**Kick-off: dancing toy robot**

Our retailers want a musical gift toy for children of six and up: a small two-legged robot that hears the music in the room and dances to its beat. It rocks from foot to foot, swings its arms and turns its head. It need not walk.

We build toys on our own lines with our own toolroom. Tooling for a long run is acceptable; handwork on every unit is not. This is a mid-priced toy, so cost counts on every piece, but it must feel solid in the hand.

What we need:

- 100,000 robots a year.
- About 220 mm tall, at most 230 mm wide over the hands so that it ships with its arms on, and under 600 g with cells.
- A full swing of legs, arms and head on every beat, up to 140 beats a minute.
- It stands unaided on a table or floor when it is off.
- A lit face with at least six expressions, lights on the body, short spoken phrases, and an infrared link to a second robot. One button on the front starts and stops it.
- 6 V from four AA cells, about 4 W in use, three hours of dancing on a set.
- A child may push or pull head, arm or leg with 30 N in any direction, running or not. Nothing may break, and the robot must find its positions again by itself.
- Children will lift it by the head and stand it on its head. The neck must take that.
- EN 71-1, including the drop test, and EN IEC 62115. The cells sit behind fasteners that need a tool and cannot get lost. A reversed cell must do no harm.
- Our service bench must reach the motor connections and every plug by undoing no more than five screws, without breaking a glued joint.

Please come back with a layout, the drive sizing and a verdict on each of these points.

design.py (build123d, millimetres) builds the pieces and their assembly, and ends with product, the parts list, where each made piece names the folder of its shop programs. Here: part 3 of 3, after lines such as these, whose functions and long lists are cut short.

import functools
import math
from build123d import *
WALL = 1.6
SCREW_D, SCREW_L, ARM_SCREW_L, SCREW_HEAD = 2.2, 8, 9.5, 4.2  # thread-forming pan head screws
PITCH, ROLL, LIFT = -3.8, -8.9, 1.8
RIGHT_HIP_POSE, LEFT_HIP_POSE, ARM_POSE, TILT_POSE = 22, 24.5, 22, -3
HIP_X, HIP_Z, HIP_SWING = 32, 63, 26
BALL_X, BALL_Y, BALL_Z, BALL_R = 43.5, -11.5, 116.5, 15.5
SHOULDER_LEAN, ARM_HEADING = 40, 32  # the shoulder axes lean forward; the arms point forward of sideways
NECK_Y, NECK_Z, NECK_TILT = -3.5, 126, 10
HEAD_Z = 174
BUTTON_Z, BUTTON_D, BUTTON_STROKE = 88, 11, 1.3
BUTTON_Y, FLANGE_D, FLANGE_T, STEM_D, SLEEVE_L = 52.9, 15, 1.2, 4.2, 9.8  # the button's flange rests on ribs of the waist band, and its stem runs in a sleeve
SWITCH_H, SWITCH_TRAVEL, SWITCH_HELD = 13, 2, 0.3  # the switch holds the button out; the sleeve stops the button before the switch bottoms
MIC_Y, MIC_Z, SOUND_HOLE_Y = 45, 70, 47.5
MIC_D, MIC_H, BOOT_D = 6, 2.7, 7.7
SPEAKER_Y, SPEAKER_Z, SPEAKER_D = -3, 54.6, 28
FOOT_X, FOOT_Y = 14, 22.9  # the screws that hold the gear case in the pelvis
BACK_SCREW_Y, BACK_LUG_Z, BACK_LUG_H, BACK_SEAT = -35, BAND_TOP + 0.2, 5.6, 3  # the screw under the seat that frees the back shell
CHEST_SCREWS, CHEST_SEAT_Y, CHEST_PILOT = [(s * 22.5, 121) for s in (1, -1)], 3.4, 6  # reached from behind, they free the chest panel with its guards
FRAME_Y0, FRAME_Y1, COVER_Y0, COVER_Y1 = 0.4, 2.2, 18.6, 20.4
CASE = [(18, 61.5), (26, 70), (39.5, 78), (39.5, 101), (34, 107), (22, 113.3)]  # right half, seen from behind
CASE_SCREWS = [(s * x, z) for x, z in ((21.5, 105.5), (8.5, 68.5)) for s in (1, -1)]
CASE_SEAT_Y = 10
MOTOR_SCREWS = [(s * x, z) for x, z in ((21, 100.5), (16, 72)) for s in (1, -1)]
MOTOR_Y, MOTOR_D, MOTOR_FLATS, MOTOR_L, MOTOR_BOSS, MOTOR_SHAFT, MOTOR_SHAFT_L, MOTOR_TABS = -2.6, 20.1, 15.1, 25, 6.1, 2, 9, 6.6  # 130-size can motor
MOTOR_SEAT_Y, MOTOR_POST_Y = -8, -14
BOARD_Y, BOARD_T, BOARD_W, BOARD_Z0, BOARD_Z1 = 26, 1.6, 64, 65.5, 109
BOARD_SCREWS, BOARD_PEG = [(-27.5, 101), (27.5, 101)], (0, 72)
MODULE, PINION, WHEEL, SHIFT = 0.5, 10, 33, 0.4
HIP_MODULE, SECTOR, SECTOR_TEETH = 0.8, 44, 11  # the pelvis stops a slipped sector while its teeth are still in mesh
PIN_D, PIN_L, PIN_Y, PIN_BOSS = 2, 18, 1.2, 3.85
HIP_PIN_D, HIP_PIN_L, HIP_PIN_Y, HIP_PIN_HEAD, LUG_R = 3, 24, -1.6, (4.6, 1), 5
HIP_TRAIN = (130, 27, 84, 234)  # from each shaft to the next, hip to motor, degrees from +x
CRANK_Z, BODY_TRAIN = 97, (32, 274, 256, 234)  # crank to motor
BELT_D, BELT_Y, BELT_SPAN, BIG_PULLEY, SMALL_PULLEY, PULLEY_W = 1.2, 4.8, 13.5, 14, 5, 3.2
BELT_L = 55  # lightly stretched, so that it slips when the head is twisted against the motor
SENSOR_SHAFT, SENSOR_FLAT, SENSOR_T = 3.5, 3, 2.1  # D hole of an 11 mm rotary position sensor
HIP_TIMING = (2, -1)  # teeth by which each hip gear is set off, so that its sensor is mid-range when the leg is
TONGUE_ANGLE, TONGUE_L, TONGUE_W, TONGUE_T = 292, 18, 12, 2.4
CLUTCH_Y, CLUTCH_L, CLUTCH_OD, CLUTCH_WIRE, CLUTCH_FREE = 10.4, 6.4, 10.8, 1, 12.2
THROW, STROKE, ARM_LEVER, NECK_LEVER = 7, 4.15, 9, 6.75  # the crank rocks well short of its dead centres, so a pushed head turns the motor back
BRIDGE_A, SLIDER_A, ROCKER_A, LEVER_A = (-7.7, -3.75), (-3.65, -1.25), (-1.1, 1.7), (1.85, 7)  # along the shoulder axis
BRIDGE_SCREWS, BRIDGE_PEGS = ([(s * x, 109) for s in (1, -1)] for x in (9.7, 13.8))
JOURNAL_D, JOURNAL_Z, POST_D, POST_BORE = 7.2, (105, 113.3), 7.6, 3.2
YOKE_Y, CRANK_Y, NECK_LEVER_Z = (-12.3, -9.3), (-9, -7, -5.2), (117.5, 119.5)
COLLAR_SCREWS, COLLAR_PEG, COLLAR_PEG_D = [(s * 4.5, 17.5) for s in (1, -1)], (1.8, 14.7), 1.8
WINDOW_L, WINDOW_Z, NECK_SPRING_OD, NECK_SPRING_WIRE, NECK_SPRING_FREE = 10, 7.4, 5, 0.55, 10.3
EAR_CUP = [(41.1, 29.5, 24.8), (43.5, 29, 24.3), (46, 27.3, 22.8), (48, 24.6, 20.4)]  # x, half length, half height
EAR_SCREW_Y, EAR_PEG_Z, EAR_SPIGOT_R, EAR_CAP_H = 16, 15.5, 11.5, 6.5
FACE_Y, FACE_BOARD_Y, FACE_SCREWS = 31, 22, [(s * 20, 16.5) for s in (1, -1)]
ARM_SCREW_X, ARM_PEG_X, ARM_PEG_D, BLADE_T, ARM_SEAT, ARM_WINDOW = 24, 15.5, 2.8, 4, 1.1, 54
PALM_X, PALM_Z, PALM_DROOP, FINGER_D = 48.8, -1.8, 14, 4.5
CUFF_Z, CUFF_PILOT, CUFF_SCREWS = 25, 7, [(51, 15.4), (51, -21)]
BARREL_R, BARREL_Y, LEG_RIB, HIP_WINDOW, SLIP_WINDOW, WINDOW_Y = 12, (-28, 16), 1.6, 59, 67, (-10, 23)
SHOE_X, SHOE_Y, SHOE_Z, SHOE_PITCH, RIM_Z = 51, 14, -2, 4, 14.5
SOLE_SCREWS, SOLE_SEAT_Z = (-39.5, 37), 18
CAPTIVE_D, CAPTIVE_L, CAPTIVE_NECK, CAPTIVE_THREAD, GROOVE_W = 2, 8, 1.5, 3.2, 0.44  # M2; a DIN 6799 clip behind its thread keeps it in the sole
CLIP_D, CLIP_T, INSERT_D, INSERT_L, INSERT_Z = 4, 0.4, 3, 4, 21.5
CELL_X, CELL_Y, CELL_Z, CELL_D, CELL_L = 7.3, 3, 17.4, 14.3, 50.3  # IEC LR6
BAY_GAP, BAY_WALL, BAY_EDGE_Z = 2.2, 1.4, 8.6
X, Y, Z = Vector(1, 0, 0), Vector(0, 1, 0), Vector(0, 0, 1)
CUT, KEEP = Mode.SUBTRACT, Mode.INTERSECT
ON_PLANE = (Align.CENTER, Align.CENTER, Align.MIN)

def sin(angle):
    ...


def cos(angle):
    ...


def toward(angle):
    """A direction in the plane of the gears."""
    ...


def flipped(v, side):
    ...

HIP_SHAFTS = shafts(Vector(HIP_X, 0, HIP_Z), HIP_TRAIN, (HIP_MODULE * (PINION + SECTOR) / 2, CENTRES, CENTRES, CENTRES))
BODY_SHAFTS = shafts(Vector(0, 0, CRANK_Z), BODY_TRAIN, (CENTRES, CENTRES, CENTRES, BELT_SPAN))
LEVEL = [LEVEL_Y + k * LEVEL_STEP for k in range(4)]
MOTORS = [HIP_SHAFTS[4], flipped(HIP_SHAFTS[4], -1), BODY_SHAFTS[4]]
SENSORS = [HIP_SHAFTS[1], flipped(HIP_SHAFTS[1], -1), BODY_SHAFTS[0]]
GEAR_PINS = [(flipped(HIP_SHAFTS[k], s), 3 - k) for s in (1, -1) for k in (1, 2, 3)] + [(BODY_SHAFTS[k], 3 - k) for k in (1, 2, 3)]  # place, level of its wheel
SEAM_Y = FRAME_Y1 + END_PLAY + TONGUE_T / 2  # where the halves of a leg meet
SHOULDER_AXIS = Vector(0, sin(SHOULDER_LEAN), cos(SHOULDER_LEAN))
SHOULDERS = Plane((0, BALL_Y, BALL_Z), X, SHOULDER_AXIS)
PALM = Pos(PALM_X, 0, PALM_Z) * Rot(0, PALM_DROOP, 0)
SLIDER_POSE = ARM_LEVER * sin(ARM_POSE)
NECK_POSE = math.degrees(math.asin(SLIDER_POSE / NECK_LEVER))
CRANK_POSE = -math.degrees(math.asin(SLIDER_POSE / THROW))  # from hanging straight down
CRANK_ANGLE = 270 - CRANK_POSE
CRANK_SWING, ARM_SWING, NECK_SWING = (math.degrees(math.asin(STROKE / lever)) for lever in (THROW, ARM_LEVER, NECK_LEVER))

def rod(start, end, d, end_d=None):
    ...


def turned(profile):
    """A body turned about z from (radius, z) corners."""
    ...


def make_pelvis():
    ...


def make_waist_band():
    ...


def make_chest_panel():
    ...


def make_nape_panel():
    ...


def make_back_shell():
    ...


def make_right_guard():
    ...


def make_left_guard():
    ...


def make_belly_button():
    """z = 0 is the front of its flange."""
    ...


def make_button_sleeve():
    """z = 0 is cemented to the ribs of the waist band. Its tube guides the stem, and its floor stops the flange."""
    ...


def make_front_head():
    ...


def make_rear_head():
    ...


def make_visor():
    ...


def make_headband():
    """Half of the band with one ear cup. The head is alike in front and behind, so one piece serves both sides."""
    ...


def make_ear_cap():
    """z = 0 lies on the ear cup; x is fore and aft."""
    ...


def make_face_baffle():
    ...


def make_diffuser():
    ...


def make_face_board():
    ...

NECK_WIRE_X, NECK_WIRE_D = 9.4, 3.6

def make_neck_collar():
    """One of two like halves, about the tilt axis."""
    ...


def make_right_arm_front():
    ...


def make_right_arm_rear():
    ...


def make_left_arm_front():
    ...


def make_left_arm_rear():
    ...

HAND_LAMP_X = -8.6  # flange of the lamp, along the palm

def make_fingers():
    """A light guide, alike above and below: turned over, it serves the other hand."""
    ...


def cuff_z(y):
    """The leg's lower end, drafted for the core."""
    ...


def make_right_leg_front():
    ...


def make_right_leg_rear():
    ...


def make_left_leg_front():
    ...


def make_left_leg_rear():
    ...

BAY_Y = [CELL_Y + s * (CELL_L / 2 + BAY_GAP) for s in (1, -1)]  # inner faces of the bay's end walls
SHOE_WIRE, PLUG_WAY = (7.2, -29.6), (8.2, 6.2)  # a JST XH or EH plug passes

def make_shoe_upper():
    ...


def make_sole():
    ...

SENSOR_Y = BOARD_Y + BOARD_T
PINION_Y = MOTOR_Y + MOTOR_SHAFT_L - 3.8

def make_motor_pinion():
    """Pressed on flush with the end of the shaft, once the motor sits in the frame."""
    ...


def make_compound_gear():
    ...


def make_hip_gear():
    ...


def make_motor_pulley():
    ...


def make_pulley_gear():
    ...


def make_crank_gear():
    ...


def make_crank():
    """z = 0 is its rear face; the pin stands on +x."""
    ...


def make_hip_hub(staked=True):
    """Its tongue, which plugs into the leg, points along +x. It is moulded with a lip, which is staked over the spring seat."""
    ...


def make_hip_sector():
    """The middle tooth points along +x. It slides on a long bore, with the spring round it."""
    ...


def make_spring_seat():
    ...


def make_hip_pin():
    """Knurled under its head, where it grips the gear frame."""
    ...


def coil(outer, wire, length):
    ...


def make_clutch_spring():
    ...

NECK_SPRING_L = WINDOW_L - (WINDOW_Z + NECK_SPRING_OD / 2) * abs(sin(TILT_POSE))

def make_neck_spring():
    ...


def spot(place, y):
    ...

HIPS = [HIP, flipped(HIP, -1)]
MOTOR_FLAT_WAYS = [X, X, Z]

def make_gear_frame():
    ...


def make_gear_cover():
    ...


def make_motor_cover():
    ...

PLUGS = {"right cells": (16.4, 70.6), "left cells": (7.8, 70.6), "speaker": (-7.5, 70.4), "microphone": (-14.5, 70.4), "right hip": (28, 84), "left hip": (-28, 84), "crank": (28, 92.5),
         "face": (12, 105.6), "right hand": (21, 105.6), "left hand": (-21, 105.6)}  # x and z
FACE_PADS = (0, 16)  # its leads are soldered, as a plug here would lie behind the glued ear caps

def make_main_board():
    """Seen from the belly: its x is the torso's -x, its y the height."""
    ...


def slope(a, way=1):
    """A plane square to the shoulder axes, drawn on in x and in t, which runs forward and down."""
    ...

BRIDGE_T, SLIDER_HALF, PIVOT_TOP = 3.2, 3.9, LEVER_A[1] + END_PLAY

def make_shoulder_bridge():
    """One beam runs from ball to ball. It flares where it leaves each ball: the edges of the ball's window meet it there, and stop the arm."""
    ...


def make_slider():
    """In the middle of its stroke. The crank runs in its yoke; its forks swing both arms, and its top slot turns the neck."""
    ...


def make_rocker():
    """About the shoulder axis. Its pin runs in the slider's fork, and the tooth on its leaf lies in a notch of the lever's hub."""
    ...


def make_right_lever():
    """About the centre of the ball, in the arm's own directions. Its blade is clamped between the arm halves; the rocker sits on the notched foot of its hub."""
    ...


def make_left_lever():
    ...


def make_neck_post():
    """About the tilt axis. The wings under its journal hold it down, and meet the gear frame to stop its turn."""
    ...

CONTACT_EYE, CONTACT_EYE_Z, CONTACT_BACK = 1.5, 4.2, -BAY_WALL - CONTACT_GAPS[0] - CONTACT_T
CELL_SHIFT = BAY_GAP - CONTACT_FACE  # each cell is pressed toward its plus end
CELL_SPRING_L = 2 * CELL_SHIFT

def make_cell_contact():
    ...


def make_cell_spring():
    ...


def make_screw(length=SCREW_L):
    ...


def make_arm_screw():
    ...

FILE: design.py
def make_sole_screw():
    r, neck, thread = CAPTIVE_D / 2, CAPTIVE_NECK / 2, CAPTIVE_THREAD - CAPTIVE_L
    with BuildPart() as screw:
        add(turned([(0, -CAPTIVE_L), (neck, -CAPTIVE_L), (r, 0.25 - CAPTIVE_L), (r, thread), (neck, thread), (neck, thread + GROOVE_W), (r, thread + GROOVE_W),
                    (r, 0), (2, 0), (2, 0.7), (1.2, 1.6), (0, 1.6)]))
        with BuildSketch(Plane.XY.offset(0.7)):
            Rectangle(2, 0.5)
            Rectangle(0.5, 2)
        extrude(amount=1, mode=CUT)
    return screw.part


def make_screw_clip():
    with BuildPart() as clip:
        with BuildSketch():
            Circle(CLIP_D / 2)
            Circle(CAPTIVE_NECK / 2, mode=CUT)
            Rectangle(CLIP_D, 1.28, align=(Align.MIN, Align.CENTER), mode=CUT)
        extrude(amount=CLIP_T)
    return clip.part


def make_insert():
    with BuildPart() as insert:
        add(turned([(CAPTIVE_D / 2, 0), (INSERT_D / 2, 0), (INSERT_D / 2, -INSERT_L), (CAPTIVE_D / 2, -INSERT_L)]))
    return insert.part


FUSE_D, FUSE_T, FUSE_PITCH, FUSE_LEAD = 7.4, 3, 5.1, 0.5
FUSE = (7.9, BAY_Y[0] + 4.4, 21)  # it stands clear of the walls, as it grows hot when it trips


def make_cell_fuse():
    """In the shoe's own directions, with its leads formed to the two front contacts."""
    (x, y, z), tag = FUSE, BAY_Y[0] - CONTACT_BACK + FUSE_LEAD / 2 + 0.02
    near = [(x + FUSE_PITCH / 2, y, z), (x + FUSE_PITCH / 2, y, 16.5), (CELL_X, tag, 14.8), (CELL_X, tag, 10.5)]
    far = [(x - FUSE_PITCH / 2, y, z), (x - FUSE_PITCH / 2, y, 17), (3.4, tag + 0.3, 16.2), (-CELL_X + 1.5, tag + 0.3, 16.2), (-CELL_X, tag, 14.8), (-CELL_X, tag, 10.5)]
    with BuildPart() as fuse:
        add(rod((x, y - FUSE_T / 2, z), (x, y + FUSE_T / 2, z), FUSE_D))
        fillet(fuse.edges().filter_by(GeomType.CIRCLE), 1)
        for course in (near, far):
            with BuildLine() as lead:
                FilletPolyline(*course, radius=0.6)
            with BuildSketch(Plane(course[0], z_dir=-Z)):
                Circle(FUSE_LEAD / 2)
            sweep(path=lead.wire())
    return fuse.part


def make_gear_pin():
    with BuildPart() as pin:
        Cylinder(PIN_D / 2, PIN_L, align=ON_PLANE)
        chamfer(pin.edges().filter_by(GeomType.CIRCLE), PIN_D / 10)
    return pin.part


WASHER_T = 0.8


def make_washer():
    return coil(8, 2.65, WASHER_T)


def make_cell():
    r = CELL_D / 2
    with BuildPart() as cell:
        add(turned([(0, 0), (r - 0.4, 0), (r, 0.5), (r, CELL_L - 1.7), (r - 0.4, CELL_L - 1.2), (2.55, CELL_L - 1.2), (2.55, CELL_L), (0, CELL_L)]))
    return cell.part


def make_hand_lamp():
    with BuildPart() as lamp:
        Cylinder(1.9, 1, align=ON_PLANE)
        Cylinder(1.5, 5.16, align=ON_PLANE)
        fillet(lamp.edges().sort_by(Axis.Z)[-1], 1.4)
        with GridLocations(2.5, 1, 2, 1):
            Box(0.5, 0.5, 4, align=(Align.CENTER, Align.CENTER, Align.MAX))
    return lamp.part


def make_motor():
    top, cap = (Align.CENTER, Align.CENTER, Align.MAX), 5
    with BuildPart() as motor:
        for z, length, less in ((0, MOTOR_L - cap, 0), (cap - MOTOR_L, cap, 1)):
            with BuildSketch(Plane.XY.offset(z)):
                Circle((MOTOR_D - less) / 2)
                Rectangle(MOTOR_D + 1, MOTOR_FLATS - less, mode=KEEP)
            extrude(amount=-length)
        fillet(motor.faces().sort_by(Axis.Z)[-1].edges(), 0.9)
        Cylinder(MOTOR_BOSS / 2, 1.6, align=ON_PLANE)
        Cylinder(MOTOR_SHAFT / 2 + 0.02, 5.2, mode=CUT)
        with Locations((0, 0, -MOTOR_L)):
            Cylinder(MOTOR_BOSS / 2, 1.5, align=top)
            with GridLocations(2 * MOTOR_TABS, 1, 2, 1):
                Box(0.4, 2, 3, align=top)
    return motor.part


def make_motor_shaft():
    with BuildPart() as shaft:
        with Locations((0, 0, -2.5)):
            Cylinder(MOTOR_SHAFT / 2, MOTOR_SHAFT_L + 2.5, align=ON_PLANE)
        chamfer(shaft.edges().group_by(Axis.Z)[-1], 0.2)
    return shaft.part


def make_belt():
    """From the big pulley toward the small one along +x."""
    big, small = BIG_PULLEY / 2, SMALL_PULLEY / 2
    wrap = math.degrees(math.acos((big - small) / BELT_SPAN))
    on = lambda x, r, angle: Vector(x + r * cos(angle), r * sin(angle))
    with BuildPart() as belt:
        with BuildLine() as course:
            ThreePointArc(on(0, big, wrap), on(0, big, 180), on(0, big, -wrap))
            Line(on(0, big, -wrap), on(BELT_SPAN, small, -wrap))
            ThreePointArc(on(BELT_SPAN, small, -wrap), on(BELT_SPAN, small, 0), on(BELT_SPAN, small, wrap))
            Line(on(BELT_SPAN, small, wrap), on(0, big, wrap))
        with BuildSketch(Plane(course.line @ 0, z_dir=course.line % 0)):
            Circle(BELT_D / 2)
        sweep()
    return belt.part


SENSOR_W, ROTOR_D = 11, 6.5


def make_sensor():
    """Its three terminals lie toward +y."""
    with BuildPart() as sensor:
        Box(SENSOR_W, SENSOR_W, SENSOR_T, align=ON_PLANE)
        chamfer(sensor.edges().filter_by(Axis.Z).group_by(Axis.Y)[0], 2.5)
        Cylinder(ROTOR_D / 2 + 0.05, SENSOR_T, align=ON_PLANE, mode=CUT)
        with Locations((0, SENSOR_W / 2 + 0.6)):
            with GridLocations(2.5, 1, 3, 1):
                Box(0.9, 1.2, 0.2, align=ON_PLANE)
    return sensor.part


def make_sensor_rotor():
    with BuildPart() as rotor:
        with BuildSketch(Plane.XY.offset(0.1)):
            Circle(SENSOR_SHAFT / 2)
            with Locations((SENSOR_FLAT - SENSOR_SHAFT / 2, 0)):
                Rectangle(2, 4, align=(Align.MIN, Align.CENTER), mode=CUT)
        key = extrude(amount=SENSOR_T - 0.1, mode=Mode.PRIVATE)
        add(rod((0, 0, 0.1), (0, 0, SENSOR_T), ROTOR_D).cut(key))
    return rotor.part


SWITCH_W, SWITCH_BODY, SWITCH_STEM = 6, 7, 3.5


def make_switch():
    with BuildPart() as switch:
        Box(SWITCH_W, SWITCH_W, SWITCH_BODY, align=ON_PLANE)
        with GridLocations(SWITCH_W + 1.5, 4.5, 2, 2):
            Box(1.5, 0.7, 0.3, align=ON_PLANE)
        with Locations((0, 0, SWITCH_BODY)):
            Cylinder(SWITCH_STEM / 2 + 0.1, 2 * (2 + SWITCH_TRAVEL), mode=CUT)
    return switch.part


def make_switch_stem():
    with BuildPart() as stem:
        add(rod((0, 0, SWITCH_BODY - 2 - SWITCH_HELD), (0, 0, SWITCH_H - SWITCH_HELD), SWITCH_STEM))
        chamfer(stem.edges().sort_by(Axis.Z)[-1], 0.15)
    return stem.part


SPEAKER_TABS = 8.9


def make_speaker():
    """The sound leaves along +z, from the rim at z = 0."""
    r = SPEAKER_D / 2
    with BuildPart() as speaker:
        add(turned([(r, 0), (r - 2, 0), (r - 2, -0.5), (r - 3, -0.5), (4.9, -1.9), (2.5, -1), (0, -0.7), (0, -5), (6.75, -5), (6.75, -3.1), (r - 2.6, -3.1), (r - 2.3, -1.1), (r, -1.1)]))
        with Locations((0, SPEAKER_TABS, -3.1)):
            Box(5.1, 3.6, 0.6, align=(Align.CENTER, Align.CENTER, Align.MAX))
    return speaker.part


def make_microphone():
    """It listens along +z; its pads lie under z = 0."""
    with BuildPart() as mic:
        Cylinder(MIC_D / 2, MIC_H, align=ON_PLANE)
        fillet(mic.edges().filter_by(GeomType.CIRCLE), 0.2)
        with GridLocations(2.2, 1, 2, 1):
            Cylinder(0.65, 0.2, align=(Align.CENTER, Align.CENTER, Align.MAX))
    return mic.part


def make_microphone_boot():
    with BuildPart() as boot:
        add(turned([(MIC_D / 2 - 0.05, 0), (BOOT_D / 2, 0), (BOOT_D / 2, MIC_H + 0.3), (BOOT_D / 2 - 0.4, MIC_H + 0.7), (2, MIC_H + 0.7), (2, MIC_H), (MIC_D / 2 - 0.05, MIC_H)]))
    return boot.part


# Where everything lies

def swung(point, axis, angle):
    return Pos(point) * Location((0, 0, 0), tuple(axis), angle) * Pos(-point)


def seated(origin, z, x=None):
    return Plane(tuple(origin), x_dir=x, z_dir=z).location


def on_shaft(place, y, angle=90):
    return TORSO * seated(spot(place, y), Y, toward(angle))


def train(places, first, pairs):
    """The angle at which each gear stands, so that its teeth lie in the gaps of the one before."""
    angles = [first]
    for a, b, (before, teeth) in zip(places, places[1:], pairs):
        line = math.degrees(math.atan2(b.Z - a.Z, b.X - a.X))
        angles.append(line + 180 + 180 / teeth - (angles[-1] - line) * before / teeth)
    return angles


SIDES, SIDE_NAMES = (1, -1), ("right", "left")
TORSO = Pos(0, 0, LIFT) * Rot(PITCH, 0, 0) * Rot(0, ROLL, 0)
HIP_POSES = (RIGHT_HIP_POSE, LEFT_HIP_POSE)
LEGS = [TORSO * swung(hip, Y, pose) for hip, pose in zip(HIPS, HIP_POSES)]
SHOES = [leg * Pos(s * SHOE_X, SHOE_Y, SHOE_Z) * Rot(SHOE_PITCH, 0, 0) for leg, s in zip(LEGS, SIDES)]
HUBS = [leg * seated(hip, Y, flipped(toward(TONGUE_ANGLE), s)) for leg, hip, s in zip(LEGS, HIPS, SIDES)]
SECTORS = [leg * seated(hip, Y, flipped(toward(HIP_TRAIN[0]), s)) for leg, hip, s in zip(LEGS, HIPS, SIDES)]
BALLS = [Vector(s * BALL_X, BALL_Y, BALL_Z) for s in SIDES]
ARMS = [TORSO * swung(centre, SHOULDER_AXIS, ARM_POSE) * Pos(centre) * Rot(0, 0, s * ARM_HEADING) for centre, s in zip(BALLS, SIDES)]
PALMS = [ARMS[0] * PALM, ARMS[1] * Pos(-PALM_X, 0, PALM_Z) * Rot(0, 180 - PALM_DROOP, 0)]
ROCKERS = [TORSO * swung(centre, SHOULDER_AXIS, ARM_POSE) * seated(centre, SHOULDER_AXIS, X) for centre in BALLS]
PIVOTS = [TORSO * seated(centre + SHOULDER_AXIS * PIVOT_TOP, SHOULDER_AXIS) for centre in BALLS]
NECK = TORSO * Pos(0, NECK_Y, NECK_Z) * Rot(0, 0, NECK_POSE)
COLLAR = NECK * Rot(0, TILT_POSE, 0)
HEAD = COLLAR * Pos(0, 0, HEAD_Z - NECK_Z)

EARS = [HEAD * Rot(0, 0, turn) for turn in (0, 180)]
FACE_PLANE = HEAD * seated((0, 0, 0), Y, -X)
HIP_TRAINS = [[flipped(place, s) for place in HIP_SHAFTS] for s in SIDES]
HIP_ANGLES = [train(places, 90 + s * (HIP_TRAIN[0] - 90) - pose + teeth * 360 / SECTOR, [(SECTOR, PINION)] + 3 * [(WHEEL, PINION)])
              for places, s, pose, teeth in zip(HIP_TRAINS, SIDES, HIP_POSES, HIP_TIMING)]
BODY_ANGLES = train(BODY_SHAFTS, CRANK_ANGLE, 3 * [(WHEEL, PINION)])
COMPOUNDS = [on_shaft(places[k], LEVEL[3 - k], angles[k]) for places, angles in zip(HIP_TRAINS, HIP_ANGLES) for k in (2, 3)] + [on_shaft(BODY_SHAFTS[k], LEVEL[3 - k], BODY_ANGLES[k]) for k in (1, 2)]
CANS = [TORSO * seated(spot(motor, MOTOR_Y), Y, way.cross(Y)) for motor, way in zip(MOTORS, MOTOR_FLAT_WAYS)]
SENSOR_ANGLES = [HIP_ANGLES[0][1], HIP_ANGLES[1][1], CRANK_ANGLE]
SWITCH = on_shaft((0, BUTTON_Z), SENSOR_Y, 180)
MICROPHONE = TORSO * seated((0, MIC_Y, MIC_Z + MIC_H + 0.7), -Z, X)
SPEAKER = TORSO * seated((0, SPEAKER_Y, SPEAKER_Z), -Z, -X)
CELLS = [shoe * seated((s * CELL_X, CELL_Y + s * (CELL_SHIFT - CELL_L / 2), CELL_Z), Y * s) for shoe in SHOES for s in SIDES]
SOLE_SEATS = [shoe * seated((0, y, SOLE_SEAT_Z), -Z, X) for shoe in SHOES for y in SOLE_SCREWS]
CONTACTS = [shoe * Pos(s * CELL_X, y, BAY_EDGE_Z) * Rot(0, 0, turn) for shoe in SHOES for y, turn in zip(BAY_Y, (180, 0)) for s in SIDES]


def at(point, frame=TORSO):
    return [round(v, 3) for v in (frame * Pos(Vector(point))).position]


def way(direction, frame=TORSO):
    return [round(v, 5) for v in (frame * Pos(Vector(direction))).position - frame.position]


def copies(name, *numbers):
    return [f"{name}-{n}" for n in numbers]


def put(names, direction=None, travel=20, frame=TORSO):
    step = {"put": [names] if isinstance(names, str) else names}
    return step if direction is None else {**step, "from": way(Vector(direction).normalized(), frame), "travel": travel}


def led(name, *moves, frame=TORSO):
    return {"put": [name], "path": [way(move, frame) for move in moves]}


def wire(d, colour, *stretches):
    """A lead through points; each stretch is a body, the frame that its points are given in, and the points."""
    bodies = [body for body, _, points in stretches for _ in points]
    points = [Vector(at(point, frame)) for _, frame, points in stretches for point in points]
    ways = [(b - a).normalized() for a, b in zip(points, points[1:])]
    ways = [(a + b).normalized() for a, b in zip(ways[:1] + ways, ways + ways[-1:])]
    return {"d": d, "finish": f"{colour} plastic", "through": [[body, at(p, Location()), way(w, Location())] for body, p, w in zip(bodies, points, ways)]}


def leads(d, ends, stretches, plug, pitch, apart):
    """A red and a black lead side by side, from the terminals of a part to their plug on the main board."""
    pair = []
    for s, colour, end in zip(SIDES, ("red", "black"), ends):
        pin = spot(PLUGS[plug], SENSOR_Y) + pitch[s < 0]
        course = [(body, frame, [Vector(p) + Vector(apart).normalized() * s * d * 0.55 for p in points]) for body, frame, points in stretches]
        pair.append(wire(d, colour, end, *course, ("torso", TORSO, [pin + Y * 5, pin])))
    return pair


def harness():
    mirrored = lambda s, points: [flipped(Vector(p), s) for p in points]
    round_side = lambda s, z: mirrored(s, [(32.5, -27.5, z), (37.5, -15, z), (41.4, -2, z), (42, 10, z), (41.3, 21, z), (36.8, 31, z), (31.5, 35.5, z - 1)])
    wide, narrow, upright = (X, -X), (X * 0.75, X * -0.75), (Z, -Z)
    cables = []
    for k, (s, side) in enumerate(zip(SIDES, SIDE_NAMES)):
        leg, arm, shoe = f"{side} leg", f"{side} arm", SHOES[k]
        tab = lambda x, wall, back=0.0: (x, BAY_Y[wall] + (1 - 2 * wall) * (0.4 + back - CONTACT_BACK), BAY_EDGE_Z + CONTACT_EYE_Z + 2.5 * back)
        ends = [(leg, shoe, [tab(-CELL_X, 1), (-3, SHOE_WIRE[1] + 1, 18.5), (SHOE_WIRE[0] - 3.5, SHOE_WIRE[1], 20.5)]), (leg, shoe, [tab(CELL_X, 1), tab(CELL_X, 1, 2)])]
        cables += leads(0.9, ends, [(leg, shoe, [(*SHOE_WIRE, 25), (*SHOE_WIRE, 32)]),
                                    (leg, LEGS[k], mirrored(s, [(52, -10, 39), (49, -4, 48.5), (45.2, -2, 55.5), (39, -4.5, 60.5), (HIP_X, -6, HIP_Z), (25.5, -6.5, 66.8)])),
                                    ("torso", TORSO, mirrored(s, [(17, -6.5, 66), (13, -3.5, 60.3), (12, 7, 59.2), (7.5, 18, 59), (7, 27, 60.3)]) + [(7.5 + 4.5 * s, 35, 64.5)])],
                        f"{side} cells", (X * 1.25, X * -1.25), (1, 0.6, 0.5))
        ends = [("torso", CANS[k], [(t * MOTOR_TABS, 0, -MOTOR_L - 3), (t * MOTOR_TABS * 0.7, -s * 3, -MOTOR_L - 6)]) for t in SIDES]
        cables += leads(0.9, ends, [("torso", TORSO, round_side(s, 86))], f"{side} hip", upright, Z)
        ends = [(arm, PALMS[k], [(HAND_LAMP_X - 4, 0, t * 1.25)]) for t in (s, -s)]
        cables += leads(0.6, ends, [(arm, ARMS[k], mirrored(s, [(30, 0, 4.4), (23, 0, 4.8), (14, -0.3, 4.15), (11, -1.2, 5.8), (7, -2.2, 8.4), (0, -1.6, 10.5)])),
                                    ("torso", TORSO, mirrored(s, [(35, -10.5, 121), (28.5, -8.5, 118.5), (28.5, 2, 116), (23, 14, 115.8), (21, 26, 113.8), (21, 33.5, 109.5)]))], f"{side} hand", narrow, (0.5, 1, 0))
    ends = [("torso", CANS[2], [(t * MOTOR_TABS, 0, -MOTOR_L - 3), (t * MOTOR_TABS, 1, -MOTOR_L - 7), (t * 5 - 1, 5.5 - t, -MOTOR_L - 12.5)]) for t in SIDES]
    cables += leads(0.9, ends, [("torso", TORSO, [(12, -40.5, 83), (25, -35, 94), *round_side(1, 94)])], "crank", upright, (-0.3, 0, 1))
    ends = [("torso", SPEAKER, [(t * 1.4, SPEAKER_TABS, -4)]) for t in SIDES]
    cables += leads(0.6, ends, [("torso", TORSO, [(-1, 14, 59), (-2, 25, 59.3), (-5, 34, 63.5), (-7.5, 36.5, 68)])], "speaker", narrow[::-1], X)
    ends = [("torso", MICROPHONE, [(t * 1.1, 0, -0.2), (t * 0.8, 0, -3)]) for t in SIDES]
    cables += leads(0.6, ends, [("torso", TORSO, [(-5, 43, 79), (-12, 39, 74)])], "microphone", narrow, (1, -1, 0))
    face, plug = spot(FACE_PADS, FACE_BOARD_Y - BOARD_T), spot(PLUGS["face"], SENSOR_Y)
    for k, colour in enumerate(("red", "black", "yellow", "green", "blue", "white")):
        pin, lay = X * 1.5 * (2.5 - k), Vector(cos(60 * k), sin(60 * k)) * 0.75
        down, along = (lambda points: [Vector(p) + lay for p in points]), (lambda points: [Vector(p) + lay.rotate(Axis.X, 90) for p in points])
        cables.append(wire(0.7, colour, ("head", HEAD, [face - pin, face - pin - Y * 8, *down([(5, 2, 4), (NECK_WIRE_X, 0, -20)])]),
                           ("head", COLLAR, down([(NECK_WIRE_X, 0, 16), (NECK_WIRE_X - 0.2, 0.3, 11), (8.9, 3.6, 5.5), (9.4, 5, -1)])),
                           ("torso", TORSO, [*along([(2, 9, 118.3), (-8, 15, 118), (-4, 25, 117.3), (9, 31, 115.5)]), plug + pin + Y * 9.5 + Z * 3.5, plug + pin])))
    return cables


if __name__ == "__main__":
    headband, ear_cap, neck_collar, fingers, shoe_upper, sole = make_headband(), make_ear_cap(), make_neck_collar(), make_fingers(), make_shoe_upper(), make_sole()
    compound_gear, hip_gear, motor_pinion, hip_hub, hip_sector = make_compound_gear(), make_hip_gear(), make_motor_pinion(), make_hip_hub(), make_hip_sector()
    clutch_spring, spring_seat, contact, cell_spring, cell, hand_lamp = make_clutch_spring(), make_spring_seat(), make_cell_contact(), make_cell_spring(), make_cell(), make_hand_lamp()
    motor, motor_shaft, sensor, sensor_rotor = make_motor(), make_motor_shaft(), make_sensor(), make_sensor_rotor()
    screw, arm_screw, washer, gear_pin, hip_pin = make_screw(), make_arm_screw(), make_washer(), make_gear_pin(), make_hip_pin()
    rocker, cell_fuse, sole_screw, screw_clip, insert = make_rocker(), make_cell_fuse(), make_sole_screw(), make_screw_clip(), make_insert()

    assembly = Compound(children=[
        TORSO * make_pelvis(),  # Pelvis-1
        TORSO * make_waist_band(),  # Waist band-1
        TORSO * make_chest_panel(),  # Chest panel-1
        TORSO * make_nape_panel(),  # Nape panel-1
        TORSO * make_back_shell(),  # Back shell-1
        TORSO * make_right_guard(),  # Right guard-1
        TORSO * make_left_guard(),  # Left guard-1
        on_shaft((0, BUTTON_Z), BUTTON_Y) * make_belly_button(),  # Belly button-1
        on_shaft((0, BUTTON_Z), BUTTON_Y, 0) * make_button_sleeve(),  # Button sleeve-1
        TORSO * make_gear_frame(),  # Gear frame-1
        TORSO * make_gear_cover(),  # Gear cover-1
        TORSO * make_motor_cover(),  # Motor cover-1
        *[on_shaft(place, PIN_Y) * gear_pin for place, _ in GEAR_PINS],  # Gear pin
        *[on_shaft(hip, HIP_PIN_Y) * hip_pin for hip in HIPS],  # Hip pin
        *[place * motor for place in CANS],  # Motor
        *[place * motor_shaft for place in CANS],  # Motor shaft
        *[on_shaft(places[4], PINION_Y, angles[4]) * motor_pinion for places, angles in zip(HIP_TRAINS, HIP_ANGLES)],  # Motor pinion
        *[place * compound_gear for place in COMPOUNDS],  # Compound gear
        *[on_shaft(places[1], LEVEL[2], angles[1]) * hip_gear for places, angles in zip(HIP_TRAINS, HIP_ANGLES)],  # Hip gear
        *[place * hip_sector for place in SECTORS],  # Hip sector
        *[place * hip_hub for place in HUBS],  # Hip hub
        *[place * Pos(0, 0, CLUTCH_Y) * clutch_spring for place in HUBS],  # Clutch spring
        *[place * Pos(0, 0, CLUTCH_Y + CLUTCH_L) * spring_seat for place in HUBS],  # Spring seat
        on_shaft(MOTORS[2], BELT_Y) * make_motor_pulley(),  # Motor pulley-1
        on_shaft(BODY_SHAFTS[3], BELT_Y, BODY_TRAIN[3]) * make_belt(),  # Belt-1
        on_shaft(BODY_SHAFTS[3], BELT_Y, BODY_ANGLES[3]) * make_pulley_gear(),  # Pulley gear-1
        on_shaft(BODY_SHAFTS[0], LEVEL[3], CRANK_ANGLE) * make_crank_gear(),  # Crank gear-1
        on_shaft(BODY_SHAFTS[0], CRANK_Y[0], CRANK_ANGLE) * make_crank(),  # Crank-1
        TORSO * make_shoulder_bridge(),  # Shoulder bridge-1
        TORSO * Pos(SLIDER_POSE, 0, 0) * make_slider(),  # Slider-1
        *[place * rocker for place in ROCKERS],  # Rocker
        *[place * washer for place in PIVOTS],  # Washer
        ARMS[0] * make_right_lever(),  # Right lever-1
        ARMS[0] * make_right_arm_front(),  # Right arm front-1
        ARMS[0] * make_right_arm_rear(),  # Right arm rear-1
        ARMS[1] * make_left_lever(),  # Left lever-1
        ARMS[1] * make_left_arm_front(),  # Left arm front-1
        ARMS[1] * make_left_arm_rear(),  # Left arm rear-1
        *[place * fingers for place in PALMS],  # Fingers
        *[place * seated((HAND_LAMP_X, 0, 0), X, Z) * hand_lamp for place in PALMS],  # Hand lamp
        NECK * make_neck_post(),  # Neck post-1
        NECK * seated((WINDOW_L / 2, 0, WINDOW_Z), -X) * Pos(0, 0, WINDOW_L - NECK_SPRING_L) * make_neck_spring(),  # Neck spring-1
        *[COLLAR * Rot(0, 0, turn) * neck_collar for turn in (0, 180)],  # Neck collar
        HEAD * make_front_head(),  # Front head-1
        HEAD * make_rear_head(),  # Rear head-1
        HEAD * make_visor(),  # Visor-1
        HEAD * make_face_baffle(),  # Face baffle-1
        FACE_PLANE * Pos(0, 0, FACE_Y) * make_diffuser(),  # Diffuser-1
        FACE_PLANE * Pos(0, 0, FACE_BOARD_Y - BOARD_T) * make_face_board(),  # Face board-1
        *[place * headband for place in EARS],  # Headband
        *[place * seated((EAR_CUP[-1][0], 0, 0), X, Y) * ear_cap for place in EARS],  # Ear cap
        LEGS[0] * make_right_leg_front(),  # Right leg front-1
        LEGS[0] * make_right_leg_rear(),  # Right leg rear-1
        LEGS[1] * make_left_leg_front(),  # Left leg front-1
        LEGS[1] * make_left_leg_rear(),  # Left leg rear-1
        *[place * shoe_upper for place in SHOES],  # Shoe upper
        *[place * sole for place in SHOES],  # Sole
        *[place * contact for place in CONTACTS],  # Cell contact
        *[place * Pos(0, 0, -CELL_SPRING_L) * cell_spring for place in CELLS],  # Cell spring
        *[place * cell for place in CELLS],  # Cell
        *[place * cell_fuse for place in SHOES],  # Cell fuse
        TORSO * seated((0, BOARD_Y, 0), Y, -X) * make_main_board(),  # Main board-1
        *[on_shaft(place, SENSOR_Y, 180) * sensor for place in SENSORS],  # Position sensor
        *[on_shaft(place, SENSOR_Y, angle) * sensor_rotor for place, angle in zip(SENSORS, SENSOR_ANGLES)],  # Sensor rotor
        SWITCH * make_switch(),  # Switch-1
        SWITCH * make_switch_stem(),  # Switch stem-1
        SPEAKER * make_speaker(),  # Speaker-1
        MICROPHONE * make_microphone(),  # Microphone-1
        MICROPHONE * make_microphone_boot(),  # Microphone boot-1
        *[on_shaft(place, CASE_SEAT_Y + WALL) * screw for place in CASE_SCREWS],  # Case screw
        *[TORSO * seated(spot(place, MOTOR_POST_Y - WALL), -Y) * screw for place in MOTOR_SCREWS],  # Motor cover screw
        *[on_shaft(place, SENSOR_Y) * screw for place in BOARD_SCREWS],  # Board screw
        *[TORSO * seated((s * FOOT_X, FOOT_Y, CASE[0][1] - WALL), -Z) * screw for s in SIDES],  # Pelvis screw
        *[TORSO * seated(spot(place, FRAME_Y0), -Y) * screw for place in CHEST_SCREWS],  # Chest screw
        TORSO * seated((0, BACK_SCREW_Y, BACK_LUG_Z - BACK_SEAT), -Z) * make_screw(),  # Back screw-1
        *[TORSO * seated(spot(place, NECK_Y - BRIDGE_T), -Y) * screw for place in BRIDGE_SCREWS],  # Bridge screw
        *[place * Pos(0, 0, WASHER_T) * screw for place in PIVOTS],  # Pivot screw
        *[place * seated((s * ARM_SCREW_X, -BLADE_T / 2 - ARM_SEAT, 0), -Y) * arm_screw for place, s in zip(ARMS, SIDES)],  # Arm screw
        *[place * seated((TONGUE_L + LEG_RIB, 0, SEAM_Y), X) * screw for place in HUBS],  # Leg screw
        *[place * seated((s * x, y, cuff_z(y) - WALL), -Z) * screw for place, s in zip(LEGS, SIDES) for x, y in CUFF_SCREWS],  # Shoe screw
        *[place * Pos(0, 0, WALL) * sole_screw for place in SOLE_SEATS],  # Sole screw
        *[place * Pos(0, 0, WALL + CAPTIVE_THREAD - CAPTIVE_L + (GROOVE_W - CLIP_T) / 2) * screw_clip for place in SOLE_SEATS],  # Screw clip
        *[place * Pos(0, 0, SOLE_SEAT_Z - INSERT_Z) * insert for place in SOLE_SEATS],  # Insert
        *[COLLAR * seated((x, WALL, z), Y) * screw for x, z in COLLAR_SCREWS],  # Collar screw
        *[HEAD * seated((x, FACE_BOARD_Y - BOARD_T, z), -Y) * screw for x, z in FACE_SCREWS],  # Face screw
        *[place * seated((EAR_CUP[-1][0], s * EAR_SCREW_Y, 0), X) * screw for place in EARS for s in SIDES],  # Ear screw
    ])

    RED, WHITE, GREY, BLACK, NATURAL = "#d3141f plastic", "white plastic", "#8d9096 plastic", "black plastic", "#efece0 plastic"
    MADE = {
        ("ABS", RED): ["Pelvis", "Back shell", "Right guard", "Left guard", "Belly button", "Headband", "Ear cap", "Right leg front", "Right leg rear", "Left leg front", "Left leg rear"],
        ("ABS", WHITE): ["Waist band", "Front head", "Rear head", "Neck collar", "Right arm front", "Right arm rear", "Left arm front", "Left arm rear", "Shoe upper", "Sole", "Button sleeve"],
        ("ABS", GREY): ["Nape panel"],
        ("PC", GREY): ["Chest panel"],  # a translucent grade: it glows over its lamp
        ("ABS", BLACK): ["Motor cover", "Face baffle"],
        ("PA6", BLACK): ["Gear frame", "Gear cover"],
        ("PA6-GF30", BLACK): ["Neck post", "Shoulder bridge"],
        ("PC", "#a80f24 plastic"): ["Visor"],
        ("PC", "clear"): ["Fingers"],
        ("acetal (POM)", NATURAL): ["Motor pinion", "Compound gear", "Hip gear", "Hip hub", "Spring seat", "Motor pulley", "Pulley gear", "Crank gear", "Crank", "Rocker", "Right lever", "Left lever"],
        ("PA6", NATURAL): ["Hip sector", "Slider"],
        ("spring steel", "steel"): ["Clutch spring", "Neck spring"],
        ("spring steel", "nickel"): ["Cell spring"],
        ("cold-heading steel C10C", "nickel"): ["Hip pin"],
        ("phosphor bronze", "nickel"): ["Cell contact"],
        ("PET", WHITE): ["Diffuser"],
        ("FR4", "green plastic"): ["Main board", "Face board"],
    }
    pieces = {name: {"folder": name.lower().replace(" ", "_"), "material": material, "finish": finish} for (material, finish), names in MADE.items() for name in names}
    pieces["Hip hub"]["set"] = pieces["Rocker"]["flexible"] = True
    SCREWS = ("Case", "Motor cover", "Board", "Pelvis", "Chest", "Back", "Bridge", "Pivot", "Leg", "Shoe", "Collar", "Face", "Ear")
    MOTOR = "small brushed DC motor 130, 6 V, 12500 rpm, knurled shaft"  # the knurl and the suppression capacitor across its tags are not drawn
    SENSOR, PUSH = "rotary position sensor 11 mm, hollow shaft, 10 kohm", "momentary push switch 6 x 6 x 13, 2 mm travel, surface mount"
    pieces.update({f"{name} screw": {"bought": f"TAPPING {SCREW_D}x{SCREW_L}"} for name in SCREWS})
    pieces.update({
        "Gear pin": {"bought": f"ISO2338 {PIN_D}x{PIN_L}"}, "Arm screw": {"bought": f"TAPPING {SCREW_D}x{ARM_SCREW_L}"},
        "Sole screw": {"bought": f"captive pan head screw M{CAPTIVE_D} x {CAPTIVE_L}, grooved for a retaining ring", "material": "steel", "finish": "nickel", "grams": 0.2,
                       "threads": [{"male": True, "d": CAPTIVE_D, "pitch": 0.4, "from": [0, 0, CAPTIVE_THREAD - CAPTIVE_L], "to": [0, 0, -CAPTIVE_L]}]},
        "Screw clip": {"bought": f"DIN6799 {CAPTIVE_NECK}"}, "Insert": {"bought": f"INSERT M{CAPTIVE_D}x{INSERT_L}"},
        "Cell fuse": {"bought": "resettable PTC fuse, radial, 16 V, 1.85 A hold", "material": "plastic", "finish": "#d9a520 plastic", "grams": 0.3},
        "Washer": {"bought": "large washer DIN 9021 M2.5, 8 x 0.8", "material": "steel", "finish": "zinc steel", "grams": 0.3},
        "Cell": {"bought": "CELL AA", "grams": 23}, "Hand lamp": {"bought": "LED 3", "finish": "clear"},
        "Motor": {"bought": MOTOR, "material": "steel", "finish": "zinc steel", "grams": 16.6}, "Motor shaft": {"bought": MOTOR, "material": "steel", "finish": "steel", "grams": 0.3},
        "Belt": {"bought": f"round drive belt {BELT_D} mm, endless, {BELT_L} long", "material": "rubber", "finish": "black rubber", "grams": 0.1},
        "Position sensor": {"bought": SENSOR, "material": "plastic", "finish": BLACK, "grams": 0.3}, "Sensor rotor": {"bought": SENSOR, "material": "plastic", "finish": WHITE, "grams": 0.1},
        "Switch": {"bought": PUSH, "material": "plastic", "finish": BLACK, "grams": 0.3}, "Switch stem": {"bought": PUSH, "material": "plastic", "finish": BLACK, "grams": 0.1},
        "Speaker": {"bought": "loudspeaker 28 mm, 8 ohm, 0.5 W", "material": "steel", "finish": "zinc steel", "grams": 5},
        "Microphone": {"bought": "electret microphone capsule 6 x 2.7", "material": "aluminium", "finish": "aluminium", "grams": 0.2},
        "Microphone boot": {"bought": "rubber holder for a 6 mm microphone capsule", "material": "rubber", "finish": "black rubber", "grams": 0.1},
    })

    hinge = lambda name, moves, point, axis=Y, on="torso", frame=TORSO, **more: {"name": name, "type": "hinge", "on": on, "moves": moves, "at": at(point, frame), "axis": way(axis, frame), **more}
    swing = lambda half, pose: [math.floor(100 * (-half - pose)) / 100, math.ceil(100 * (half - pose)) / 100]
    meshes = lambda follows, drive, ratio, a, b: {"follows": follows, "drive": drive, "ratio": -ratio, "between": [a, b]}
    slot = lambda body, point, axis, along, frame=TORSO: {"between": ["slider", body], "type": "slot", "at": at(point, frame), "axis": way(axis), "along": way(along)}
    STAGE = WHEEL / PINION
    HEAD_PIECES = ["Front head-1", "Rear head-1", "Visor-1", "Face baffle-1", "Diffuser-1", "Face board-1", *copies("Ear screw", 1, 2, 3, 4)]
    bodies = {
        "torso": ["Pelvis-1"],
        "crank": ["Crank gear-1", "Crank-1", "Sensor rotor-3"], "crank third gear": ["Compound gear-5"], "crank second gear": ["Compound gear-6"], "pulley gear": ["Pulley gear-1"],
        "crank rotor": ["Motor shaft-3", "Motor pulley-1"], "slider": ["Slider-1"], "neck": ["Neck post-1", "Neck spring-1"],
        "head": HEAD_PIECES + [copy for name in ("Neck collar", "Headband", "Ear cap", "Collar screw", "Face screw") for copy in copies(name, 1, 2)],
        "button": ["Belly button-1"], "switch stem": ["Switch stem-1"],
    }
    joints = [
        hinge("crank", "crank", spot(BODY_SHAFTS[0], LEVEL[3]), range=swing(CRANK_SWING, CRANK_POSE)),
        *[hinge(name, name, spot(BODY_SHAFTS[k], LEVEL[3 - k])) for k, name in enumerate(("crank third gear", "crank second gear", "pulley gear"), 1)],
        hinge("crank rotor", "crank rotor", spot(MOTORS[2], MOTOR_Y)),
        {"name": "slider", "type": "slide", "on": "torso", "moves": "slider", "at": at(slope(SLIDER_A[0])(0, 0)), "axis": way(X), "range": swing(STROKE, SLIDER_POSE)},
        hinge("neck turn", "neck", (0, NECK_Y, JOURNAL_Z[1]), Z, range=swing(NECK_SWING, NECK_POSE)),
        hinge("neck tilt", "head", (0, 0, 0), on="neck", frame=NECK, range=swing(NECK_TILT, TILT_POSE)),
        {"name": "button", "type": "slide", "on": "torso", "moves": "button", "at": at((0, BUTTON_Y, BUTTON_Z)), "axis": way(-Y), "range": [0, BUTTON_STROKE]},
        {"name": "switch", "type": "slide", "on": "torso", "moves": "switch stem", "at": at((0, 0, SWITCH_BODY), SWITCH), "axis": way(-Y), "range": [0, SWITCH_TRAVEL - SWITCH_HELD]},
    ]
    couples = [
        meshes("crank third gear", "crank", STAGE, "Compound gear-5", "Crank gear-1"), meshes("crank second gear", "crank third gear", STAGE, "Compound gear-6", "Compound gear-5"),
        meshes("pulley gear", "crank second gear", STAGE, "Pulley gear-1", "Compound gear-6"),
        {"follows": "crank rotor", "drive": "pulley gear", "between": ["Motor pulley-1", "Pulley gear-1"], "belt": "Belt-1"},
    ]
    loops = [slot("crank", spot(BODY_SHAFTS[0] + toward(CRANK_ANGLE) * THROW, sum(YOKE_Y) / 2), Y, Z), slot("neck", (0, -NECK_LEVER, NECK_LEVER_Z[0] - NECK_Z - 1.5), Z, Y, NECK)]
    joins = [
        ["Right guard-1", "Chest panel-1", "glue"], ["Left guard-1", "Chest panel-1", "glue"], ["Nape panel-1", "Back shell-1", "glue"],
        ["Visor-1", "Front head-1", "glue"], ["Diffuser-1", "Face baffle-1", "glue"], ["Speaker-1", "Pelvis-1", "glue"], ["Button sleeve-1", "Waist band-1", "glue"], ["Neck collar-1", "Neck collar-2", "press"],
        ["Microphone-1", "Microphone boot-1", "press"], ["Microphone boot-1", "Pelvis-1", "press"], ["Motor pulley-1", "Motor shaft-3", "press"], ["Crank-1", "Crank gear-1", "press"],
        *[[pin, "Gear frame-1", "press"] for pin in copies("Gear pin", *range(1, 10))], *[[part, "Main board-1", "solder"] for part in ["Switch-1", *copies("Position sensor", 1, 2, 3)]],
    ]
    drives = [{"joint": "crank", "by": ["Motor-3", "Motor shaft-3"], "rated": 0.03, "peak": 0.06, "speed": 400}]  # 100:1; the bridge's current limit sets the peak, below the torque at which the belt slips
    hip_steps, leg_steps, arm_steps = [], [], []
    for k, (s, side) in enumerate(zip(SIDES, SIDE_NAMES)):
        n, Side, hip, places = k + 1, side.title(), f"{side} hip", HIP_TRAINS[k]
        gears = [f"Hip sector-{n}", f"Hip gear-{n}", f"Compound gear-{2 * n - 1}", f"Compound gear-{2 * n}", f"Motor pinion-{n}"]
        names = [hip, f"{hip} third gear", f"{hip} second gear", f"{hip} first gear", f"{hip} rotor"]
        leg_front, leg_rear, arm_front, arm_rear, lever = (f"{Side} {name}-1" for name in ("leg front", "leg rear", "arm front", "arm rear", "lever"))
        contacts, pair = copies("Cell contact", *range(4 * k + 1, 4 * k + 5)), (2 * n - 1, 2 * n)
        sprung = list(zip(copies("Cell spring", *pair), (contacts[2], contacts[1])))  # at the minus end of each cell
        bodies[f"{side} leg"] = [leg_front, leg_rear, *contacts, *(f"{name}-{n}" for name in ("Hip hub", "Hip sector", "Clutch spring", "Spring seat", "Leg screw", "Shoe upper", "Sole", "Cell fuse")),
                                 *(copy for name in ("Cell", "Cell spring", "Shoe screw", "Sole screw", "Screw clip", "Insert") for copy in copies(name, *pair))]
        bodies[f"{side} arm"] = [lever, arm_front, arm_rear, f"Rocker-{n}", f"Fingers-{n}", f"Hand lamp-{n}", f"Arm screw-{n}"]
        bodies.update({names[1]: [gears[1], f"Sensor rotor-{n}"], names[2]: [gears[2]], names[3]: [gears[3]], names[4]: [gears[4], f"Motor shaft-{n}"]})
        joints += [hinge(hip, f"{side} leg", spot(places[0], CLUTCH_Y), range=swing(HIP_SWING, HIP_POSES[k])), *[hinge(names[i], names[i], spot(places[i], LEVEL[max(3 - i, 0)])) for i in range(1, 5)],
                   hinge(f"{side} shoulder", f"{side} arm", BALLS[k], SHOULDER_AXIS, range=swing(ARM_SWING, ARM_POSE))]
        couples += [meshes(names[i], names[i - 1], STAGE if i > 1 else SECTOR / PINION, gears[i], gears[i - 1]) for i in range(1, 5)]
        loops.append(slot(f"{side} arm", slope(sum(SLIDER_A) / 2)(s * BALL_X + SLIDER_POSE, -ARM_LEVER * cos(ARM_POSE)), SHOULDER_AXIS, SHOULDERS.y_dir))
        joins += [[gears[4], f"Motor shaft-{n}", "press"], [f"Hip hub-{n}", f"Spring seat-{n}", "stake"], [f"Hip pin-{n}", "Gear frame-1", "press"], [leg_front, leg_rear, "glue"],
                  [f"Hand lamp-{n}", f"Fingers-{n}", "glue"], [f"Fingers-{n}", arm_front, "glue"], *[[spring, plate, "solder"] for spring, plate in sprung],
                  [f"Rocker-{n}", lever, "clamp"], *[[copy, f"Shoe upper-{n}", "press"] for copy in contacts + copies("Insert", *pair)], *[[f"Cell fuse-{n}", copy, "solder"] for copy in contacts[:2]],
                  [f"Ear cap-{n}", f"Headband-{n}", "glue"]]  # the cap sits on a dab of hot melt, and can be prised off
        drives.append({"joint": hip, "by": [f"Motor-{n}", f"Motor shaft-{n}"], "rated": 0.12, "peak": 0.22, "speed": 280})  # 158:1; the clutch slips at the peak
        hip_steps += [
            {"group": f"{side} clutch", "steps": [put(f"Spring seat-{n}"), *[put(f"{name}-{n}", -Y) for name in ("Clutch spring", "Hip sector", "Hip hub")]]},
            led(f"@{side} clutch", flipped(toward(HIP_TRAIN[0]), s) * -2.5, flipped(toward(255 if s > 0 else 360), s) * 8, flipped(toward(305), s) * 40), put(f"Hip pin-{n}", -Y, 40),
        ]
        leg_steps += [
            {"group": f"{side} leg", "steps": [put(leg_rear), put(leg_front, Y, 30)]}, put(f"@{side} leg", X, 40, HUBS[k]), put(f"Leg screw-{n}", X, 30, HUBS[k]),
            {"group": f"{side} shoe", "steps": [
                put(f"Shoe upper-{n}"), put(copies("Insert", *pair), -Z, 15, SHOES[k]),
                *[{"group": f"{spring} on its plate", "steps": [put(plate), put(spring, Y * end, 8, SHOES[k])]} for (spring, plate), end in zip(sprung, SIDES)],
                *[put(f"@{spring} on its plate", -Z, 18, SHOES[k]) for spring, _ in sprung], put([contacts[0], contacts[3]], -Z, 18, SHOES[k]), put(f"Cell fuse-{n}", -Z, 20, SHOES[k])]},
            put(f"@{side} shoe", -Z, 20, LEGS[k]), put(copies("Shoe screw", *pair), -Z, 25, LEGS[k]), *[put(cell, -Z, 20, SHOES[k]) for cell in copies("Cell", *pair)],
            {"group": f"{side} sole", "steps": [put(f"Sole-{n}"), put(copies("Sole screw", *pair), -Z, 25, SHOES[k]), put(copies("Screw clip", *pair), -X, 6, SHOES[k])]},
            put(f"@{side} sole", -Z, 20, SHOES[k]),
        ]
        arm_steps += [
            {"group": f"{side} lever", "steps": [put(lever), put(f"Rocker-{n}", -SHOULDER_AXIS, 6)]}, put(f"@{side} lever", SHOULDER_AXIS),
            put(f"Washer-{n}", SHOULDER_AXIS, 10), put(f"Pivot screw-{n}", SHOULDER_AXIS, 12),
            {"group": f"{side} hand", "steps": [put(f"Fingers-{n}"), put(f"Hand lamp-{n}", -X, 10, PALMS[k])]},
            {"group": f"{side} arm front", "steps": [put(arm_front), put(f"@{side} hand", -Y, 30, ARMS[k])]},
            led(f"@{side} arm front", Y * 0.35, flipped(SHOULDERS.y_dir.rotate(Axis.Z, -ARM_HEADING) * 27, s), frame=ARMS[k]),
            put(arm_rear, -Y, 25, ARMS[k]), put(f"Arm screw-{n}", -Y, 20, ARMS[k]),
        ]

    # The covers go on last and come off first, by three screws. Behind the back shell lie the motors' tags and the shoulders' screws; behind the chest panel, all plugs.
    # The main board comes out once the loose waist band is raised 6 mm. Belt and gears are reached only with the gear case out of the pelvis.
    order = [
        put("Pelvis-1"), put("Speaker-1", Z, 35),
        {"group": "microphone", "steps": [put("Microphone boot-1"), put("Microphone-1", Z, 8)]}, put("@microphone", Z, 15),
        {"group": "gear case", "steps": [
            put("Gear frame-1"), put(copies("Gear pin", *range(1, 10)), Y),
            *[step for n, wheel in enumerate(("Motor pinion-1", "Motor pinion-2", "Motor pulley-1"), 1) for step in (put([f"Motor-{n}", f"Motor shaft-{n}"], -Y), put(wheel, Y))],
            put("Pulley gear-1", Y), {"put": ["Belt-1"], "in_place": "wound"},  # the belt is endless, and is stretched over its pulleys
            put(copies("Compound gear", 2, 4), Y), put(copies("Compound gear", 1, 3, 6), Y),
            put(["Compound gear-5", "Hip gear-1", "Hip gear-2"], Y), put("Crank gear-1", Y, 30), put("Gear cover-1", Y), put(copies("Case screw", 1, 2, 3, 4), Y),
            put("Crank-1", -Y, 30), put("Motor cover-1", -Y), put(copies("Motor cover screw", 1, 2, 3, 4), -Y, 25),
            {"group": "main board", "steps": [put("Main board-1"), put(["Switch-1", "Switch stem-1"], Y, 10), *[put([f"Position sensor-{n}", f"Sensor rotor-{n}"], Y, 10) for n in (1, 2, 3)]]},
            put("@main board", Y, 10), put(copies("Board screw", 1, 2), Y, 12)]},
        put("@gear case", Z, 40), put(copies("Pelvis screw", 1, 2), -Z),
        *hip_steps, *leg_steps,
        {"group": "waist", "steps": [put("Waist band-1"), put("Belly button-1", -Y), put("Button sleeve-1", -Y)]}, put("@waist", Z, 60),
        put("Neck post-1", -Y, 12),  # the robot lies on its belly until the bridge sits on its pegs
        {"group": "shoulders", "steps": [put("Shoulder bridge-1"), led("Slider-1", SHOULDER_AXIS * 0.9, Z * 45), *arm_steps]},
        led("@shoulders", Y * -11, Z * 60), put(copies("Bridge screw", 1, 2), -Y, 30),
        put("Neck collar-2", -Y, 25, COLLAR), put("Neck spring-1", Y, 15, COLLAR), led("Neck collar-1", Y * 4.2, Z * 25, frame=COLLAR),
        put("Rear head-1", -Y, 50, HEAD), put(copies("Collar screw", 1, 2), Y, 20, HEAD),
        {"group": "face", "steps": [
            put("Front head-1"), put("Visor-1", Y, 30, HEAD), {"group": "baffle", "steps": [put("Face baffle-1"), put("Diffuser-1", Y, 5, HEAD)]},
            # the face board has hung on its leads since the neck collar closed round them
            put("@baffle", -Y, 35, HEAD), put("Face board-1", -Y, 30, HEAD), put(copies("Face screw", 1, 2), -Y, 30, HEAD)]},
        put("@face", Y, 50, HEAD),
        *[step for n, ear in enumerate(EARS, 1) for step in (put(f"Headband-{n}", X, 55, ear), put(copies("Ear screw", 2 * n - 1, 2 * n), X, 12, ear), put(f"Ear cap-{n}", X, 10, ear))],
        {"group": "chest", "steps": [put("Chest panel-1"), put("Right guard-1", (0.45, 0.55, 0.7)), put("Left guard-1", (-0.45, 0.55, 0.7))]},
        put("@chest", (0, 1, 0.03), 90), put(copies("Chest screw", 1, 2), -Y, 40),
        {"group": "back", "steps": [put("Back shell-1"), put("Nape panel-1", Y, 30)]}, put("@back", -Y, 50), put("Back screw-1", -Z, 50),
    ]

    step = lambda hips, crank, tilt, seconds=0.8: {"move": {"right hip": hips[0] - RIGHT_HIP_POSE, "left hip": hips[1] - LEFT_HIP_POSE, "crank": crank - CRANK_POSE, "neck tilt": tilt - TILT_POSE}, "seconds": seconds}
    product = {
        "name": "Dancing toy robot",
        "yearly": 100000,
        "pieces": pieces,
        "bodies": bodies,
        "joins": joins,
        "joints": joints,
        "couples": couples,
        "loops": loops,
        "followers": [{"joint": "switch", "between": ["Switch stem-1", "Belly button-1"], "toward": -1}],
        "stops": [{"joint": "neck tilt", "at": end, "between": ["Neck collar-1", "Neck post-1"]} for end in swing(NECK_TILT, TILT_POSE)],
        "springs": [{"copy": "Neck spring-1", "from": ["neck", at((-WINDOW_L / 2, 0, WINDOW_Z), NECK)], "to": ["head", at((NECK_SPRING_L - WINDOW_L / 2, 0, WINDOW_Z), NECK)], "window": True}],
        "drives": drives,
        # Rails: VM, 6 V from four AA cells in series, 2.25 A at most, through a resettable fuse and a reverse-polarity MOSFET;
        #        each shoe has two cells with a PTC fuse between them, and a 3 A plug of its own: JST XH on the right, EH on the left;
        #        3.3 V, 150 mA, from a regulator on the main board; at rest a soft-starting MOSFET cuts it off from all but the controller;
        #        2.5 V, 1 mA, from a second regulator, for the microphone alone.
        # Right hip and crank motors: one bridge each of the right DRV8847 on VM, limited to 0.75 A and 0.3 A; red and black leads round the right of the gear case.
        # Left hip motor: a bridge of the left DRV8847, limited to 0.75 A; leads round the left.
        # Position sensors: 3.3 V, to three converter inputs; soldered on the main board. Belly button: a wake-up input; it puts both drivers to sleep.
        # Microphone: amplifier and converter input. Loudspeaker: the spare bridge of the left DRV8847, limited to 0.3 A. Hand lamps: 3.3 V, one transistor; leads through the shoulders.
        # Face board: 3.3 V, shift register lines and infrared input; six cores, soldered to it, through the neck collar, with a slack loop over the gear case.
        # At the main board the leads end in keyed plugs; elsewhere they are soldered and relieved with hot melt. Neither is drawn
        "cables": harness(),
        "order": order,
        "show": [{"move": {"button": BUTTON_STROKE}, "seconds": 0.2}, {"light": True, "seconds": 0.3}, {"move": {"button": 0}, "seconds": 0.2},
                 step((-24, -22), 35, 2.5), step((22, 24), -35, -2.5), step((-10, 14), 30, 0, 0.6), step((-24, -22), -25, 2.5, 0.6), step((8, -6), 35, 0, 0.6), step((22, 24), -35, -2.5, 0.6),
                 step((-15, -15), 35, 0, 0.7), step(HIP_POSES, CRANK_POSE, TILT_POSE, 0.7)],
        "balances": True,  # it rocks from foot to foot as it dances, but stands without power
        "spec": {"grams": 500,
                 "volts": 6, "watts": 4, "run_hours": 3},
    }
